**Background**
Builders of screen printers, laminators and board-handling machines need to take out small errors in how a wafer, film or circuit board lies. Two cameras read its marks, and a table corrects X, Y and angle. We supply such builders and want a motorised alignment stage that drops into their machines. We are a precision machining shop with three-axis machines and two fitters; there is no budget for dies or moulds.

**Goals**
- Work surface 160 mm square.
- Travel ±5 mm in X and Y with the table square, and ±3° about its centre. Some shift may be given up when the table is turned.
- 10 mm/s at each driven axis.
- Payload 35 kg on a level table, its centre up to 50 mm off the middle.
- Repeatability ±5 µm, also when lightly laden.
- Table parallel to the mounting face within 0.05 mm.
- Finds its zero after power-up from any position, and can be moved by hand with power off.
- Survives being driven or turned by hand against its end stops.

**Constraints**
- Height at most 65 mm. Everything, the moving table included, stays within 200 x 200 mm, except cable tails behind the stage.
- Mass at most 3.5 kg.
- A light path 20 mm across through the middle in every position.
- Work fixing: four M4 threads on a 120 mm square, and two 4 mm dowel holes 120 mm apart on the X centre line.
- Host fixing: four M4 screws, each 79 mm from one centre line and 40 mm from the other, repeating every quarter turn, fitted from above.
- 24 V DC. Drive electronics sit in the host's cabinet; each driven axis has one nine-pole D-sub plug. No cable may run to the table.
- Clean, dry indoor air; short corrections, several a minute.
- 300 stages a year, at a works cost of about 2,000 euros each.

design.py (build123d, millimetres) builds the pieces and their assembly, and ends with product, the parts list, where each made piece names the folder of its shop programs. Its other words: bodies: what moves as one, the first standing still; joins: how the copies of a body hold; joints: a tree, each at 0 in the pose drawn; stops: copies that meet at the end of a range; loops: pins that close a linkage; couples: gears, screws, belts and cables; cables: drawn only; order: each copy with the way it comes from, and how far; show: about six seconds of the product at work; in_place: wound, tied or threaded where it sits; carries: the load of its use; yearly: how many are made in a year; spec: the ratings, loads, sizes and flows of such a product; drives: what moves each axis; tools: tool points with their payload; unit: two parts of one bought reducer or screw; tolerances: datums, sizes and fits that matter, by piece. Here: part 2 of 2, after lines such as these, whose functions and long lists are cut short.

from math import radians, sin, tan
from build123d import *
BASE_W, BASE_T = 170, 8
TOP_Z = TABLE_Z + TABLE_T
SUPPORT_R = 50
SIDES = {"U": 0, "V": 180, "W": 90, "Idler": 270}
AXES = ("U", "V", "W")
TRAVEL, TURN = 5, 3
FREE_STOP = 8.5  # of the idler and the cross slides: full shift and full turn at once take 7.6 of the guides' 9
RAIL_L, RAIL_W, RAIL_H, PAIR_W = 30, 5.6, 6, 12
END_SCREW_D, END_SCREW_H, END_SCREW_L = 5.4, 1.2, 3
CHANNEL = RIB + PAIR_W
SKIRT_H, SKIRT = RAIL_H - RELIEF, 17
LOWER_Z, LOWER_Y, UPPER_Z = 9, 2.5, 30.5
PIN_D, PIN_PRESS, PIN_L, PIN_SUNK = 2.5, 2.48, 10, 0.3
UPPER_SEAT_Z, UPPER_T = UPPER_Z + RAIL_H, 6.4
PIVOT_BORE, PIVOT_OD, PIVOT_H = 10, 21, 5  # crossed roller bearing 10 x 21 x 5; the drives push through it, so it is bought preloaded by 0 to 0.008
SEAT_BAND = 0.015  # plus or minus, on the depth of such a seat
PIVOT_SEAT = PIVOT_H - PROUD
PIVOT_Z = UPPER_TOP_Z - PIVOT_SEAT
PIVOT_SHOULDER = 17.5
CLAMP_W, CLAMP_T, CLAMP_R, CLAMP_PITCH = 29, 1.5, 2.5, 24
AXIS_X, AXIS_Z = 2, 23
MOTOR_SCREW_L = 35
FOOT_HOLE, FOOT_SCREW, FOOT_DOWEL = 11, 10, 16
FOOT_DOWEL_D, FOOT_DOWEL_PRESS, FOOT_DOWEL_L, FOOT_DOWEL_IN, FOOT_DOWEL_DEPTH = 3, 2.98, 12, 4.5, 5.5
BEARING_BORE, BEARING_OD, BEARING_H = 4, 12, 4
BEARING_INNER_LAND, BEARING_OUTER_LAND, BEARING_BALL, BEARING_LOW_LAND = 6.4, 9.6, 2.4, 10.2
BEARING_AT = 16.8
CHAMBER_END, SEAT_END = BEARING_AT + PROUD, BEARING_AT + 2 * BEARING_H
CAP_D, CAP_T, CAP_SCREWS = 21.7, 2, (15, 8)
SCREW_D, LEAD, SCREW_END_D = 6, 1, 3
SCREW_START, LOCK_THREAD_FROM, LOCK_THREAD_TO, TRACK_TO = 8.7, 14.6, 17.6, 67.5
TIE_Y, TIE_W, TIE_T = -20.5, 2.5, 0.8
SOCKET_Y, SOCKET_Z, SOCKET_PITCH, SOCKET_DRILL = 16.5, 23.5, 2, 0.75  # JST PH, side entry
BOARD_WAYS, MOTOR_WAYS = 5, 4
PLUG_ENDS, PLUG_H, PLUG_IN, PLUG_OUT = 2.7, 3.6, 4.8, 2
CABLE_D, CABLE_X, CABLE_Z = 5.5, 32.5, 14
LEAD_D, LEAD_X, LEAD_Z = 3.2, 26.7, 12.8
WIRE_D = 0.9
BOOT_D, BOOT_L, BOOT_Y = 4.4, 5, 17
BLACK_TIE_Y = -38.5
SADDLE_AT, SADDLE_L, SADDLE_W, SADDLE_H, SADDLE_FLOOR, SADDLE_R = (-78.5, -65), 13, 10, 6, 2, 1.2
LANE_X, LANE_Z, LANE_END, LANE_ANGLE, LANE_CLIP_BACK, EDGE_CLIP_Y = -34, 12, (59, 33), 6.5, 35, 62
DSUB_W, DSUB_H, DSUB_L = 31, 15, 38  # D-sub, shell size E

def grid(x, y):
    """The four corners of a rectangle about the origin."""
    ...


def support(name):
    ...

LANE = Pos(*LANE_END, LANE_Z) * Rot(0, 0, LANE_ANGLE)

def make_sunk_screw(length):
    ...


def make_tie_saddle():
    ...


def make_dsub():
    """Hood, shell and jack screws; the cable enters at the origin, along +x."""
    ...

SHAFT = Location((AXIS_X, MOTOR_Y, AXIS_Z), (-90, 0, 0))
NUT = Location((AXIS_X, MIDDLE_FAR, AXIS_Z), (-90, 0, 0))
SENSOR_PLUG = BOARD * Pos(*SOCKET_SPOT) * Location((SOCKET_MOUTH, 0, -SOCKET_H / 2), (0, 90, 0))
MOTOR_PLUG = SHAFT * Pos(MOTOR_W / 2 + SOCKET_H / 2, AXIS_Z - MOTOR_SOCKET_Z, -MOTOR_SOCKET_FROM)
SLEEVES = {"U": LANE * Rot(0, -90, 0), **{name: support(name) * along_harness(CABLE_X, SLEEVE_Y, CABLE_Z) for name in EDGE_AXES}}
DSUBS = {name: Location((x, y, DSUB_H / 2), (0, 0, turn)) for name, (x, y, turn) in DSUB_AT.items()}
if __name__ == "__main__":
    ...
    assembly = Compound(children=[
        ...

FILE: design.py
        *[place * make_dsub() for place in DSUBS.values()],  # D-sub plug
        Location((*SADDLE_AT, BASE_T)) * make_tie_saddle(),  # Tie saddle-1
        Location((*SADDLE_AT, BASE_T + SADDLE_FLOOR)) * make_sunk_screw(8),  # Saddle screw-1
    ])


def made(folder, material, finish, **more):
    return {"folder": folder, "material": material, "finish": finish, **more}


def bought(name, material, finish, **more):
    return {"bought": name, "material": material, "finish": finish, **more}


def screw(name, finish="blackened steel"):
    return {"bought": name, "finish": finish}


def thread(male, d, pitch, start, end):
    return {"male": male, "d": d, "pitch": pitch, "from": start, "to": end}


def of(piece, name, count=1, part=slice(None)):
    """The copies of a piece in the named support, which has so many of them."""
    first = list(SIDES).index(name) * count
    return [f"{piece}-{first + k + 1}" for k in range(count)][part]


def one(piece, name):
    return of(piece, name)[0]


def lower(piece, name, count):
    return of(piece, name, 2 * count)[:count]


def upper(piece, name, count):
    return of(piece, name, 2 * count)[count:]


def spot(place, *point):
    return [round(v, 3) for v in (place * Pos(*point)).position]


def way(place, *direction):
    return [round(v, 4) for v in (place * Pos(*direction)).position - place.position]


def put(copies, name, direction, travel=40):
    """A step of assembly from a direction of the named support."""
    return {"put": copies, "from": way(support(name), *direction), "travel": travel}


ABOVE, BELOW, OUTSIDE, INSIDE, MOTOR_END, FAR_END = (0, 0, 1), (0, 0, -1), (1, 0, 0), (-1, 0, 0), (0, -1, 0), (0, 1, 0)


def slide_steps(n, tier, inner_rails, ends, side):
    """A slide is closed upside down. Its adjusting rail lies slack on its seat while the inner rails are lowered in and the cages
    are pushed between the vees to the middle; then the preload is set, and the rail is screwed tight."""
    rail_screws, end_screws = tier("Outer rail screw", n, 4), tier("End screw", n, 4)
    return [
        put(tier("Outer rail", n, 2), n, BELOW),
        put(rail_screws[:2], n, BELOW),
        put([inner_rails], n, BELOW),
        put(tier("Roller cage", n, 2), n, ends[0]),
        put(end_screws[::3], n, ends[0]),
        put(end_screws[1:3], n, ends[1]),
        put(tier("Preload screw", n, 3), n, side),
        put(rail_screws[2:], n, BELOW)]


def support_steps(n):
    """A support is finished on the bench and measured; then it goes into the base on the shim that is ground for it."""
    return [
        {"group": f"{n} middle", "steps": [
            {"put": of("Middle block", n)},
            put(upper("Inner rail", n, 2), n, ABOVE),
            put(upper("Inner rail screw", n, 4), n, ABOVE)]},
        {"group": f"{n} bottom", "steps": [
            {"put": of("Bottom block", n)},
            *([put(of("Stop pin", n, 2), n, ABOVE)] if n in AXES else []),
            put(lower("Inner rail", n, 2), n, ABOVE),
            put(lower("Inner rail screw", n, 4), n, ABOVE)]},
        {"group": f"{n} support", "steps": [
            {"put": of("Upper block", n)},
            put(of("Pivot outer ring", n) + of("Pivot inner ring", n), n, ABOVE),
            put(of("Clamp plate", n), n, ABOVE),
            put(of("Clamp screw", n, 4), n, ABOVE),
            put(of("Pivot flange", n), n, ABOVE),
            put(of("Retainer", n), n, BELOW),
            put(of("Pivot screw", n), n, ABOVE),
            *slide_steps(n, upper, f"@{n} middle", (INSIDE, OUTSIDE), MOTOR_END),
            *slide_steps(n, lower, f"@{n} bottom", (FAR_END, MOTOR_END), INSIDE)]},
        put(of("Height shim", n), n, ABOVE),
        put([f"@{n} support"], n, ABOVE, 50),
        put(of("Block screw", n, 4), n, BELOW)]


def drive_steps(n):
    """The locknut is tightened with a socket in the open chamber, before the cap goes over it."""
    bearings = list(zip(of("Screw bearing outer ring", n, 2), of("Screw bearing inner ring", n, 2)))
    return [
        put(of("Motor bracket", n), n, MOTOR_END, 75),
        put(of("Bracket dowel", n, 2), n, BELOW),
        put(of("Bracket screw", n, 2), n, BELOW),
        put(of("Ball screw", n) + of("Ball nut", n), n, FAR_END, 120),
        put(list(bearings[1]), n, MOTOR_END, 70),
        put(list(bearings[0]), n, MOTOR_END, 70),
        put(of("Locknut", n), n, MOTOR_END, 70),
        put(of("Bearing cap", n), n, MOTOR_END, 70),
        put(of("Cap screw", n, 4), n, MOTOR_END, 70),
        put(of("Nut screw", n, 2), n, FAR_END, 75),
        {"group": f"{n} motor", "steps": [
            {"put": of("Motor", n) + of("Motor cover", n) + of("Rotor", n)},
            put(of("Coupling", n), n, FAR_END),
            put(of("Knob", n), n, MOTOR_END),
            put(of("Knob screw", n), n, BELOW)]},
        put([f"@{n} motor"], n, MOTOR_END, 65),
        put(of("Motor screw", n, 4), n, MOTOR_END, 55)]


def sensor_steps(n):
    return [
        put(of("Sensor bracket", n), n, OUTSIDE),
        put(of("Bar screw", n, 3), n, ABOVE),
        put(of("Flag", n), n, OUTSIDE),
        put(of("Flag screw", n, 2), n, OUTSIDE),
        {"group": f"{n} board", "steps": [
            {"put": of("Sensor board", n)},
            put(of("Limit sensor", n, 2) + of("Origin sensor", n) + of("Board socket", n), n, INSIDE)]},
        put([f"@{n} board"], n, OUTSIDE),
        put(of("Board screw", n, 2), n, OUTSIDE)]


def numbered(piece, count):
    return [f"{piece}-{k + 1}" for k in range(count)]


def point(place, at, direction):
    return ["frame", spot(place, *at), way(place, *direction)]


def cable(d, finish, *through):
    return {"d": d, "finish": finish, "through": list(through)}


def main_cable(n):
    """From the end of the sleeve to the D-sub plug."""
    here, world = support(n), Location()
    start, end = point(SLEEVES[n], (0, 0, 2), ABOVE), point(DSUBS[n], (1, 0, 0), OUTSIDE)
    if n == "U":
        between = [point(LANE, (-71, 0, 0), INSIDE), point(world, (LANE_X, 46, LANE_Z), FAR_END), point(world, (LANE_X, 70, LANE_Z), FAR_END),
                   point(world, (-30, 85.5, LANE_Z - 0.5), (6, 10, -1))]
    elif n == "V":
        between = [point(here, (CABLE_X, -63, CABLE_Z), MOTOR_END), point(world, (-73, 81, 13), (10, 7, -0.6)),
                   point(world, (-20, 119, DSUB_H / 2), (10, 7, 0)), point(world, (3, 126, DSUB_H / 2), OUTSIDE)]
    else:
        between = [point(here, (CABLE_X, -62, CABLE_Z), MOTOR_END)]
    return cable(CABLE_D, "black rubber", start, *between, end)


def motor_lead(n):
    here = support(n)
    return cable(LEAD_D, "black rubber", point(here, (LEAD_X, BOOT_Y - 2, LEAD_Z), MOTOR_END), point(here, (LEAD_X, BLACK_TIE_Y - TIE_W / 2, LEAD_Z), MOTOR_END),
                 point(here * MOTOR_PLUG, (0, 0, PLUG_OUT - 0.5), BELOW))


def sensor_wire(n, k, finish):
    """Core k from the sleeve to its way of the board's plug."""
    here, row = support(n), k - (BOARD_WAYS - 1) / 2
    start = point(SLEEVES[n], (row, 0.9, 1) if n != "U" else (0.9, -row, 1), BELOW)
    crown = [] if n == "U" else [point(here, (26 - 0.4 * k, 28 + 0.5 * k, 18 + 1.4 * k), (-2, 0, 1))]
    return cable(WIRE_D, finish, start, *crown, point(here * SENSOR_PLUG, (0, row * SOCKET_PITCH, PLUG_OUT - 0.5), BELOW))


def motor_wire(n, k, finish):
    """Core k from the sleeve round into the boot of the motor's lead."""
    here, (dx, dz) = support(n), grid(1.1, 1.1)[k]
    start = point(SLEEVES[n], ((k - 1.5), -0.9, 1) if n != "U" else (-0.9, (1.5 - k), 1), BELOW)
    crown = [point(here, (LEAD_X + dx, 22, LEAD_Z + dz), MOTOR_END)] if n == "U" else [
        point(here, (CABLE_X + 2 + 0.8 * k, 19 + 0.6 * k, 12), FAR_END), point(here, (31 + 0.2 * k, 22.5 + 1.1 * k, 11.8), INSIDE)]
    return cable(WIRE_D, finish, start, *crown, point(here, (LEAD_X + dx, BOOT_Y - 1, LEAD_Z + dz), MOTOR_END))


def pose(x, y, turn, seconds):
    """The three screws' places for a shift and turn of the table."""
    arm = SUPPORT_R * sin(radians(turn))
    return {"move": {"U": round(y + arm, 2), "V": round(y - arm, 2), "W": round(x - arm, 2)}, "seconds": seconds}


ALUMINIUM, BLACK = "aluminium 6061-T6", "black anodised"
MOTOR = "two-phase stepper motor NEMA 11, 28 x 31, 1.8 deg, 0.67 A, 0.06 N m, double shaft, through holes"
BALL_SCREW = "ground ball screw 6 x 1 with preloaded flanged nut, ends machined"
PIVOT_BEARING = "crossed roller bearing 10x21x5 P5, preloaded, clearance class CC0"
SCREW_BEARING = "angular contact ball bearing AC4-12 P5 4x12x4, matched DF pair with light preload"
SENSOR = bought("slotted photo interrupter GP1S093HCZ0F", "PC", "black plastic", grams=0.1)
RAIL = bought("crossed roller guide rail VR2-30, hardened and ground", "bearing steel 100Cr6", "steel", grams=6,
              threads=[thread(False, 2, 0.4, [end * RAIL_L / 2, RAIL_W / 2, RAIL_H / 2], [end * (RAIL_L / 2 - END_SCREW_L - 1), RAIL_W / 2, RAIL_H / 2]) for end in (-1, 1)])
DRIVE_WAY = {"U": [0, 1, 0], "V": [0, 1, 0], "W": [1, 0, 0]}

product = {
    "name": "Motorised UVW alignment stage, 160 mm",
    "yearly": 300,
    "pieces": {
        "Base": made("base", ALUMINIUM, BLACK),
        "Table": made("table", ALUMINIUM, BLACK),
        "Bottom block": made("bottom_block", "steel C45", "blackened steel"),
        "Height shim": made("height_shim", "stainless steel 430", "stainless steel"),
        "Middle block": made("middle_block", ALUMINIUM, BLACK),
        "Upper block": made("upper_block", ALUMINIUM, BLACK),
        "Clamp plate": made("clamp_plate", "stainless steel 304", "stainless steel"),
        "Pivot flange": made("pivot_flange", "steel C45", "blackened steel"),
        "Retainer": made("retainer", "steel C45", "blackened steel"),
        "Limit block": made("limit_block", ALUMINIUM, BLACK),
        "Motor bracket": made("motor_bracket", ALUMINIUM, BLACK),
        "Bearing cap": made("bearing_cap", "stainless steel 304", "stainless steel"),
        "Knob": made("knob", ALUMINIUM, BLACK),
        "Sensor bracket": made("sensor_bracket", ALUMINIUM, BLACK),
        "Flag": made("flag", "steel DC01", "blackened steel"),
        "Sensor board": made("sensor_board", "FR4", "black plastic"),
        "Inner rail": RAIL,
        "Outer rail": RAIL,
        "Roller cage": bought("crossed roller cage R2 x 5 rollers", "bearing steel 100Cr6", "brass", grams=0.6),
        "End screw": bought("guide rail end screw M2 for VR2", "steel C45", "blackened steel", threads=[thread(True, 2, 0.4, [0, 0, 0], [0, 0, -END_SCREW_L])]),
        "Pivot outer ring": bought(PIVOT_BEARING, "bearing steel 100Cr6", "steel", grams=6),
        "Pivot inner ring": bought(PIVOT_BEARING, "bearing steel 100Cr6", "steel", grams=3),
        "Screw bearing outer ring": bought(SCREW_BEARING, "bearing steel 100Cr6", "steel", grams=1.5),
        "Screw bearing inner ring": bought(SCREW_BEARING, "bearing steel 100Cr6", "steel", grams=0.5),
        "Ball screw": bought(BALL_SCREW, "bearing steel 100Cr6", "steel", grams=11,
                             threads=[thread(True, BEARING_BORE, 0.5, [0, 0, LOCK_THREAD_FROM], [0, 0, LOCK_THREAD_TO])]),
        "Ball nut": bought(BALL_SCREW, "case-hardening steel 16MnCr5", "steel", grams=13),
        "Coupling": bought("clamp-type disc coupling 12 x 12.4, bores 5 and 3, 0.25 N m", ALUMINIUM, "aluminium", grams=3),
        "Motor": bought(MOTOR, "aluminium A380", "black paint", grams=83),
        "Motor cover": bought(MOTOR, "aluminium 5052-H32", "aluminium", grams=2),
        "Rotor": bought(MOTOR, "stainless steel 304", "steel", grams=25),
        "Limit sensor": SENSOR,
        "Origin sensor": SENSOR,
        "Board socket": bought("JST PH socket S5B-PH-K, 2 A", "PA6", "black plastic", grams=0.4),
        "Board plug": bought("JST PH plug PHR-5, keyed, 2 A", "PA6", "black plastic", grams=0.2),
        "Motor plug": bought("JST PH plug PHR-4, keyed, 2 A", "PA6", "black plastic", grams=0.2),
        "D-sub plug": bought("D-sub plug DE-9 with metal hood, 3 A", "zinc", "nickel", grams=30),
        "Sleeve": bought("heat-shrink sleeve, adhesive-lined, 8 mm", "TPE", "black plastic"),
        "Boot": bought("heat-shrink sleeve, adhesive-lined, 4.4 mm", "TPE", "black plastic"),
        "Label": bought("cable marker sleeve 7.5 x 17", "TPE", "white plastic"),
        "Anchor tie": bought("cable tie 2.5 mm, natural", "PA6", "#c9cdc6 plastic"),
        "Bundle tie": bought("cable tie 2.5 mm, black", "PA6", "black plastic"),
        "Lead tie": bought("cable tie 2.5 mm, black", "PA6", "black plastic"),
        "Cable clip": bought("nylon P-clip for 5.5 mm cable", "PA6", "black plastic"),
        "Tie saddle": bought("cable tie saddle 13 x 10 x 6", "PA6", "black plastic"),
        "Table screw": screw("ISO4762 M3x6"),
        "Block screw": screw("ISO7380 M3x6"),
        "Inner rail screw": screw("ISO4762 M2x8"),
        "Outer rail screw": screw("ISO4762 M2x8"),
        "Preload screw": screw("ISO4026 M2x3"),
        "Stop pin": bought(f"hardened dowel pin ISO 8734 {PIN_D} m6 x {PIN_L}", "bearing steel 100Cr6", "steel"),
        "Clamp screw": screw("ISO4762 M2x6"),
        "Pivot screw": screw("ISO4762 M3x8"),
        "Limit block screw": screw("ISO4762 M3x10"),
        "Bracket screw": screw("ISO4762 M3x10"),
        "Cap screw": screw("ISO4762 M2x6"),
        "Bracket dowel": screw(f"ISO2338 {FOOT_DOWEL_D}x{FOOT_DOWEL_L}", "steel"),
        "Nut screw": screw("ISO4762 M3x8"),
        "Locknut": screw("ISO4035 M4x0.5", "steel"),
        "Motor screw": screw(f"ISO4762 M2.5x{MOTOR_SCREW_L}", "stainless steel"),
        "Knob screw": screw("ISO4026 M3x4"),
        "Flag screw": screw("ISO4762 M2x5"),
        "Bar screw": screw("ISO4762 M2x12"),
        "Board screw": screw("ISO7045 M2x6"),
        "Clip screw": screw("ISO4762 M2.5x8"),
        "Saddle screw": screw("ISO10642 M3x8"),
    },
    "bodies": {
        "frame": ["Base-1"],
        **{f"{n} carriage": of("Middle block", n) + lower("Outer rail", n, 2) + lower("Outer rail screw", n, 4) + lower("Preload screw", n, 3)
           + upper("Inner rail", n, 2) + upper("Inner rail screw", n, 4) + upper("Roller cage", n, 2) + upper("End screw", n, 4)
           + (of("Ball nut", n) + of("Nut screw", n, 2) + of("Flag", n) + of("Flag screw", n, 2) if n in AXES else []) for n in SIDES},
        **{f"{n} cross slide": of("Upper block", n) + upper("Outer rail", n, 2) + upper("Outer rail screw", n, 4) + upper("Preload screw", n, 3)
           + of("Pivot outer ring", n) + of("Clamp plate", n) + of("Clamp screw", n, 4) for n in SIDES},
        **{f"{n} spindle": of("Screw bearing inner ring", n, 2)
           + [one(piece, n) for piece in ("Ball screw", "Locknut", "Coupling", "Rotor", "Knob", "Knob screw")] for n in AXES},
        "table": ["Table-1", *numbered("Table screw", 16)] + [one(piece, n) for piece in ("Pivot flange", "Pivot inner ring", "Retainer", "Pivot screw") for n in SIDES],
    },
    # Locknuts, and the preload, clamp, cap, pivot and knob screws are set with medium-strength thread locker
    "joins": [
        *[[pin, one("Bottom block", n), "press"] for n in AXES for pin in of("Stop pin", n, 2)],
        *[[dowel, "Base-1", "press"] for n in AXES for dowel in of("Bracket dowel", n, 2)],
        *[[one("Coupling", n), one(shaft, n), "clamp"] for n in AXES for shaft in ("Rotor", "Ball screw")],
        *[[part, one("Sensor board", n), "solder"] for n in AXES for part in of("Limit sensor", n, 2) + of("Origin sensor", n) + of("Board socket", n)],
        # The plugs hold by a friction lock and pull out by hand
        *[[one(plug, n), one(socket, n), "press"] for n in AXES for plug, socket in (("Board plug", "Board socket"), ("Motor plug", "Motor"))],
        *[[tie, one("Sensor bracket", n), "tie"] for n, tie in zip(AXES, ["Lead tie-1", *numbered("Anchor tie", 2)])],
    ],
    # The idler moves W + U - V, and the free slides have the stroke for every pose within TRAVEL and TURN, which are the controller's limits.
    # Homing needs no known pose: each origin sensor tells on which side its slide stands, and all three run to their origins together
    # at one speed, so the idler goes no further out than it stood, or than STOP. A driven slide trips its limit 1 mm before its pin.
    # Only a pose beyond the table's rating brings the idler to its limit blocks, and none brings a cross slide to its stops.
    "joints": [
        *[{"name": n, "type": "slide", "on": "frame", "moves": f"{n} carriage", "at": spot(support(n), 0, LOWER_Y, LOWER_Z + RAIL_H / 2),
           "axis": DRIVE_WAY[n], "range": [-TRAVEL, TRAVEL]} for n in AXES],
        {"name": "Idler", "type": "slide", "on": "frame", "moves": "Idler carriage", "at": spot(support("Idler"), 0, LOWER_Y, LOWER_Z + RAIL_H / 2),
         "axis": way(support("Idler"), *FAR_END), "range": [-FREE_STOP, FREE_STOP]},
        *[{"name": f"{n} cross", "type": "slide", "on": f"{n} carriage", "moves": f"{n} cross slide", "at": spot(support(n), 0, 0, UPPER_Z + RAIL_H / 2),
           "axis": way(support(n), *OUTSIDE), "range": [-FREE_STOP, FREE_STOP]} for n in SIDES],
        {"name": "pivot", "type": "hinge", "on": "U cross slide", "moves": "table", "at": spot(support("U"), 0, 0, PIVOT_Z + PIVOT_H / 2), "axis": [0, 0, 1]},
        *[{"name": f"{n} screw", "type": "hinge", "on": "frame", "moves": f"{n} spindle", "at": spot(support(n) * SHAFT, 0, 0, BEARING_AT + BEARING_H),
           "axis": DRIVE_WAY[n]} for n in AXES],
    ],
    "loops": [{"between": [f"{n} cross slide", "table"], "at": spot(support(n), 0, 0, PIVOT_Z + PIVOT_H / 2), "axis": [0, 0, 1]} for n in ("V", "W", "Idler")],
    "couples": [{"follows": f"{n} screw", "drive": n, "ratio": -360 / LEAD, "between": [one("Ball screw", n), one("Ball nut", n)], "unit": True} for n in AXES],
    "stops": [
        *[{"joint": "Idler", "at": end * FREE_STOP, "between": [one("Upper block", "Idler"), limit]} for end, limit in zip((1, -1), numbered("Limit block", 2))],
        *[{"joint": f"{n} cross", "at": end * FREE_STOP, "between": [one("Upper block", n), one("Middle block", n)]} for n in SIDES for end in (1, -1)],
    ],
    # Through a 1 mm lead at 90 %, 0.035 N m running gives 195 N, and 0.05 N m at low speed 280 N.
    "drives": [{"joint": n, "by": [one("Motor", n), one("Rotor", n)], "rated": 195, "peak": 280, "speed": 10, "brake": False} for n in AXES],
    "tools": [{"on": "Table-1", "at": [0, 0, TOP_Z], "payload_kg": 35}],
    "carries": [{"on": ["Table-1"], "newtons": 345}],
    # Supply: the host's cabinet holds a 24 V, 3 A supply and three two-phase drivers; its stop button cuts the drivers' power.
    # Each axis has one cable of 9 x 0.14 mm2 (2 A a core) and one D-sub plug
    #   pins 1 to 4: phases A+, A-, B+, B- from the axis' driver, 24 V chopped to 0.67 A; blue, white, red and black cores, motor lead, motor plug
    #   pin 5: the origin, sinking while its beam is clear, 10 mA, to the controller's home input; grey core, board plug
    #   pins 6 and 7: 24 V, fused at 0.5 A in the cabinet, and 0 V for the sensor board, 15 mA; brown and green cores, board plug
    #   pins 8 and 9: the two limits, sinking, normally closed, 10 mA each, to the controller's inputs; yellow and white cores, board plug
    # There is no brake, encoder or fan, and no wire reaches a moving part.
    "cables": [
        *[main_cable(n) for n in AXES],
        *[motor_lead(n) for n in AXES],
        *[sensor_wire(n, k, f"{colour} plastic") for n in AXES for k, colour in enumerate(("white", "grey", "green", "brown", "yellow"))],
        *[motor_wire(n, k, f"{colour} plastic") for n in AXES for k, colour in enumerate(("black", "red", "white", "blue"))],
    ],
    # The base is held by its edges, so that its underside is free. Before the table comes down, each flange is gripped by its flats and set
    # in the middle, square to the base; the drag of the preloaded rollers keeps it there, and the lead-ins take up 1.5 mm or 8 degrees.
    "order": [
        {"put": ["Base-1"]},
        *[step for n in SIDES for step in support_steps(n)],
        put(numbered("Limit block", 2), "Idler", ABOVE),
        put(numbered("Limit block screw", 4), "Idler", BELOW),
        *[step for n in ("U", "W", "V") for step in drive_steps(n)],
        *[step for n in AXES for step in sensor_steps(n)],
        *[put(of("Board plug", n) + of("Motor plug", n), n, FAR_END, 10) for n in AXES],
        {"put": numbered("Sleeve", 3) + numbered("Boot", 3) + numbered("Label", 2), "in_place": "threaded"},
        {"put": numbered("Anchor tie", 2) + numbered("Bundle tie", 2) + ["Lead tie-1"], "in_place": "tied"},
        put(numbered("Cable clip", 2) + ["Tie saddle-1"], "U", ABOVE),
        put(numbered("Clip screw", 2) + ["Saddle screw-1"], "U", ABOVE),
        put(numbered("D-sub plug", 3), "U", ABOVE),
        put(["Table-1"], "U", ABOVE),
        put(numbered("Table screw", 16), "U", ABOVE),
    ],
    "show": [
        pose(TRAVEL, 0, 0, 0.6),
        pose(TRAVEL, TRAVEL, 0, 0.6),
        pose(-TRAVEL, TRAVEL, 0, 1),
        pose(-TRAVEL, -TRAVEL, 0, 1),
        pose(0, 0, TURN, 0.9),
        pose(0, 0, -TURN, 0.9),
        pose(TRAVEL, -2, TURN, 0.9),
        pose(0, 0, 0, 0.5),
    ],
    # Each bearing seat's depth is taken from the face that its clamp is screwed to.
    "tolerances": {
        "Motor bracket": {"general": "ISO 2768-mK", "datums": [[0, FOOT_SCREW, BASE_T - AXIS_Z], [BEARING_OD / 2, BEARING_AT + BEARING_H, 0], [CAP_SCREWS[0] / 2, CHAMBER_END, 0]],
                          "features": [{"at": [(BEARING_OD + BEARING_OUTER_LAND) / 4, SEAT_END, 0], "place": SEAT_BAND}]},
        "Upper block": {"general": "ISO 2768-mK", "datums": [[CLAMP_W / 2, 0, UPPER_T], [PIVOT_OD / 2, 0, UPPER_T - PIVOT_SEAT / 2], [0, CHANNEL, -SKIRT_H / 2]],
                        "features": [{"at": [(PIVOT_OD + PIVOT_SHOULDER) / 4, 0, UPPER_T - PIVOT_SEAT], "place": SEAT_BAND}]},
    },
    # The loads are the rated payload, and 0.1 N m from two fingers on a knob with a slide against its stop.
    "spec": {"grams": 2800, "size": [None, None, TOP_Z], "volts": 24,
             "loads": [{"on": "Table-1", "newtons": 345, "way": [0, 0, -1], "at": [SUPPORT_R, 0, TOP_Z]}, {"joint": "U cross", "newtons": 565}, {"joint": "Idler", "newtons": 565},
                       *[{"on": "Ball screw-1", "newtons": 565, "way": [0, end, 0], "at": spot(support("U") * NUT, 0, 0, 0)} for end in (-1, 1)]]},
}
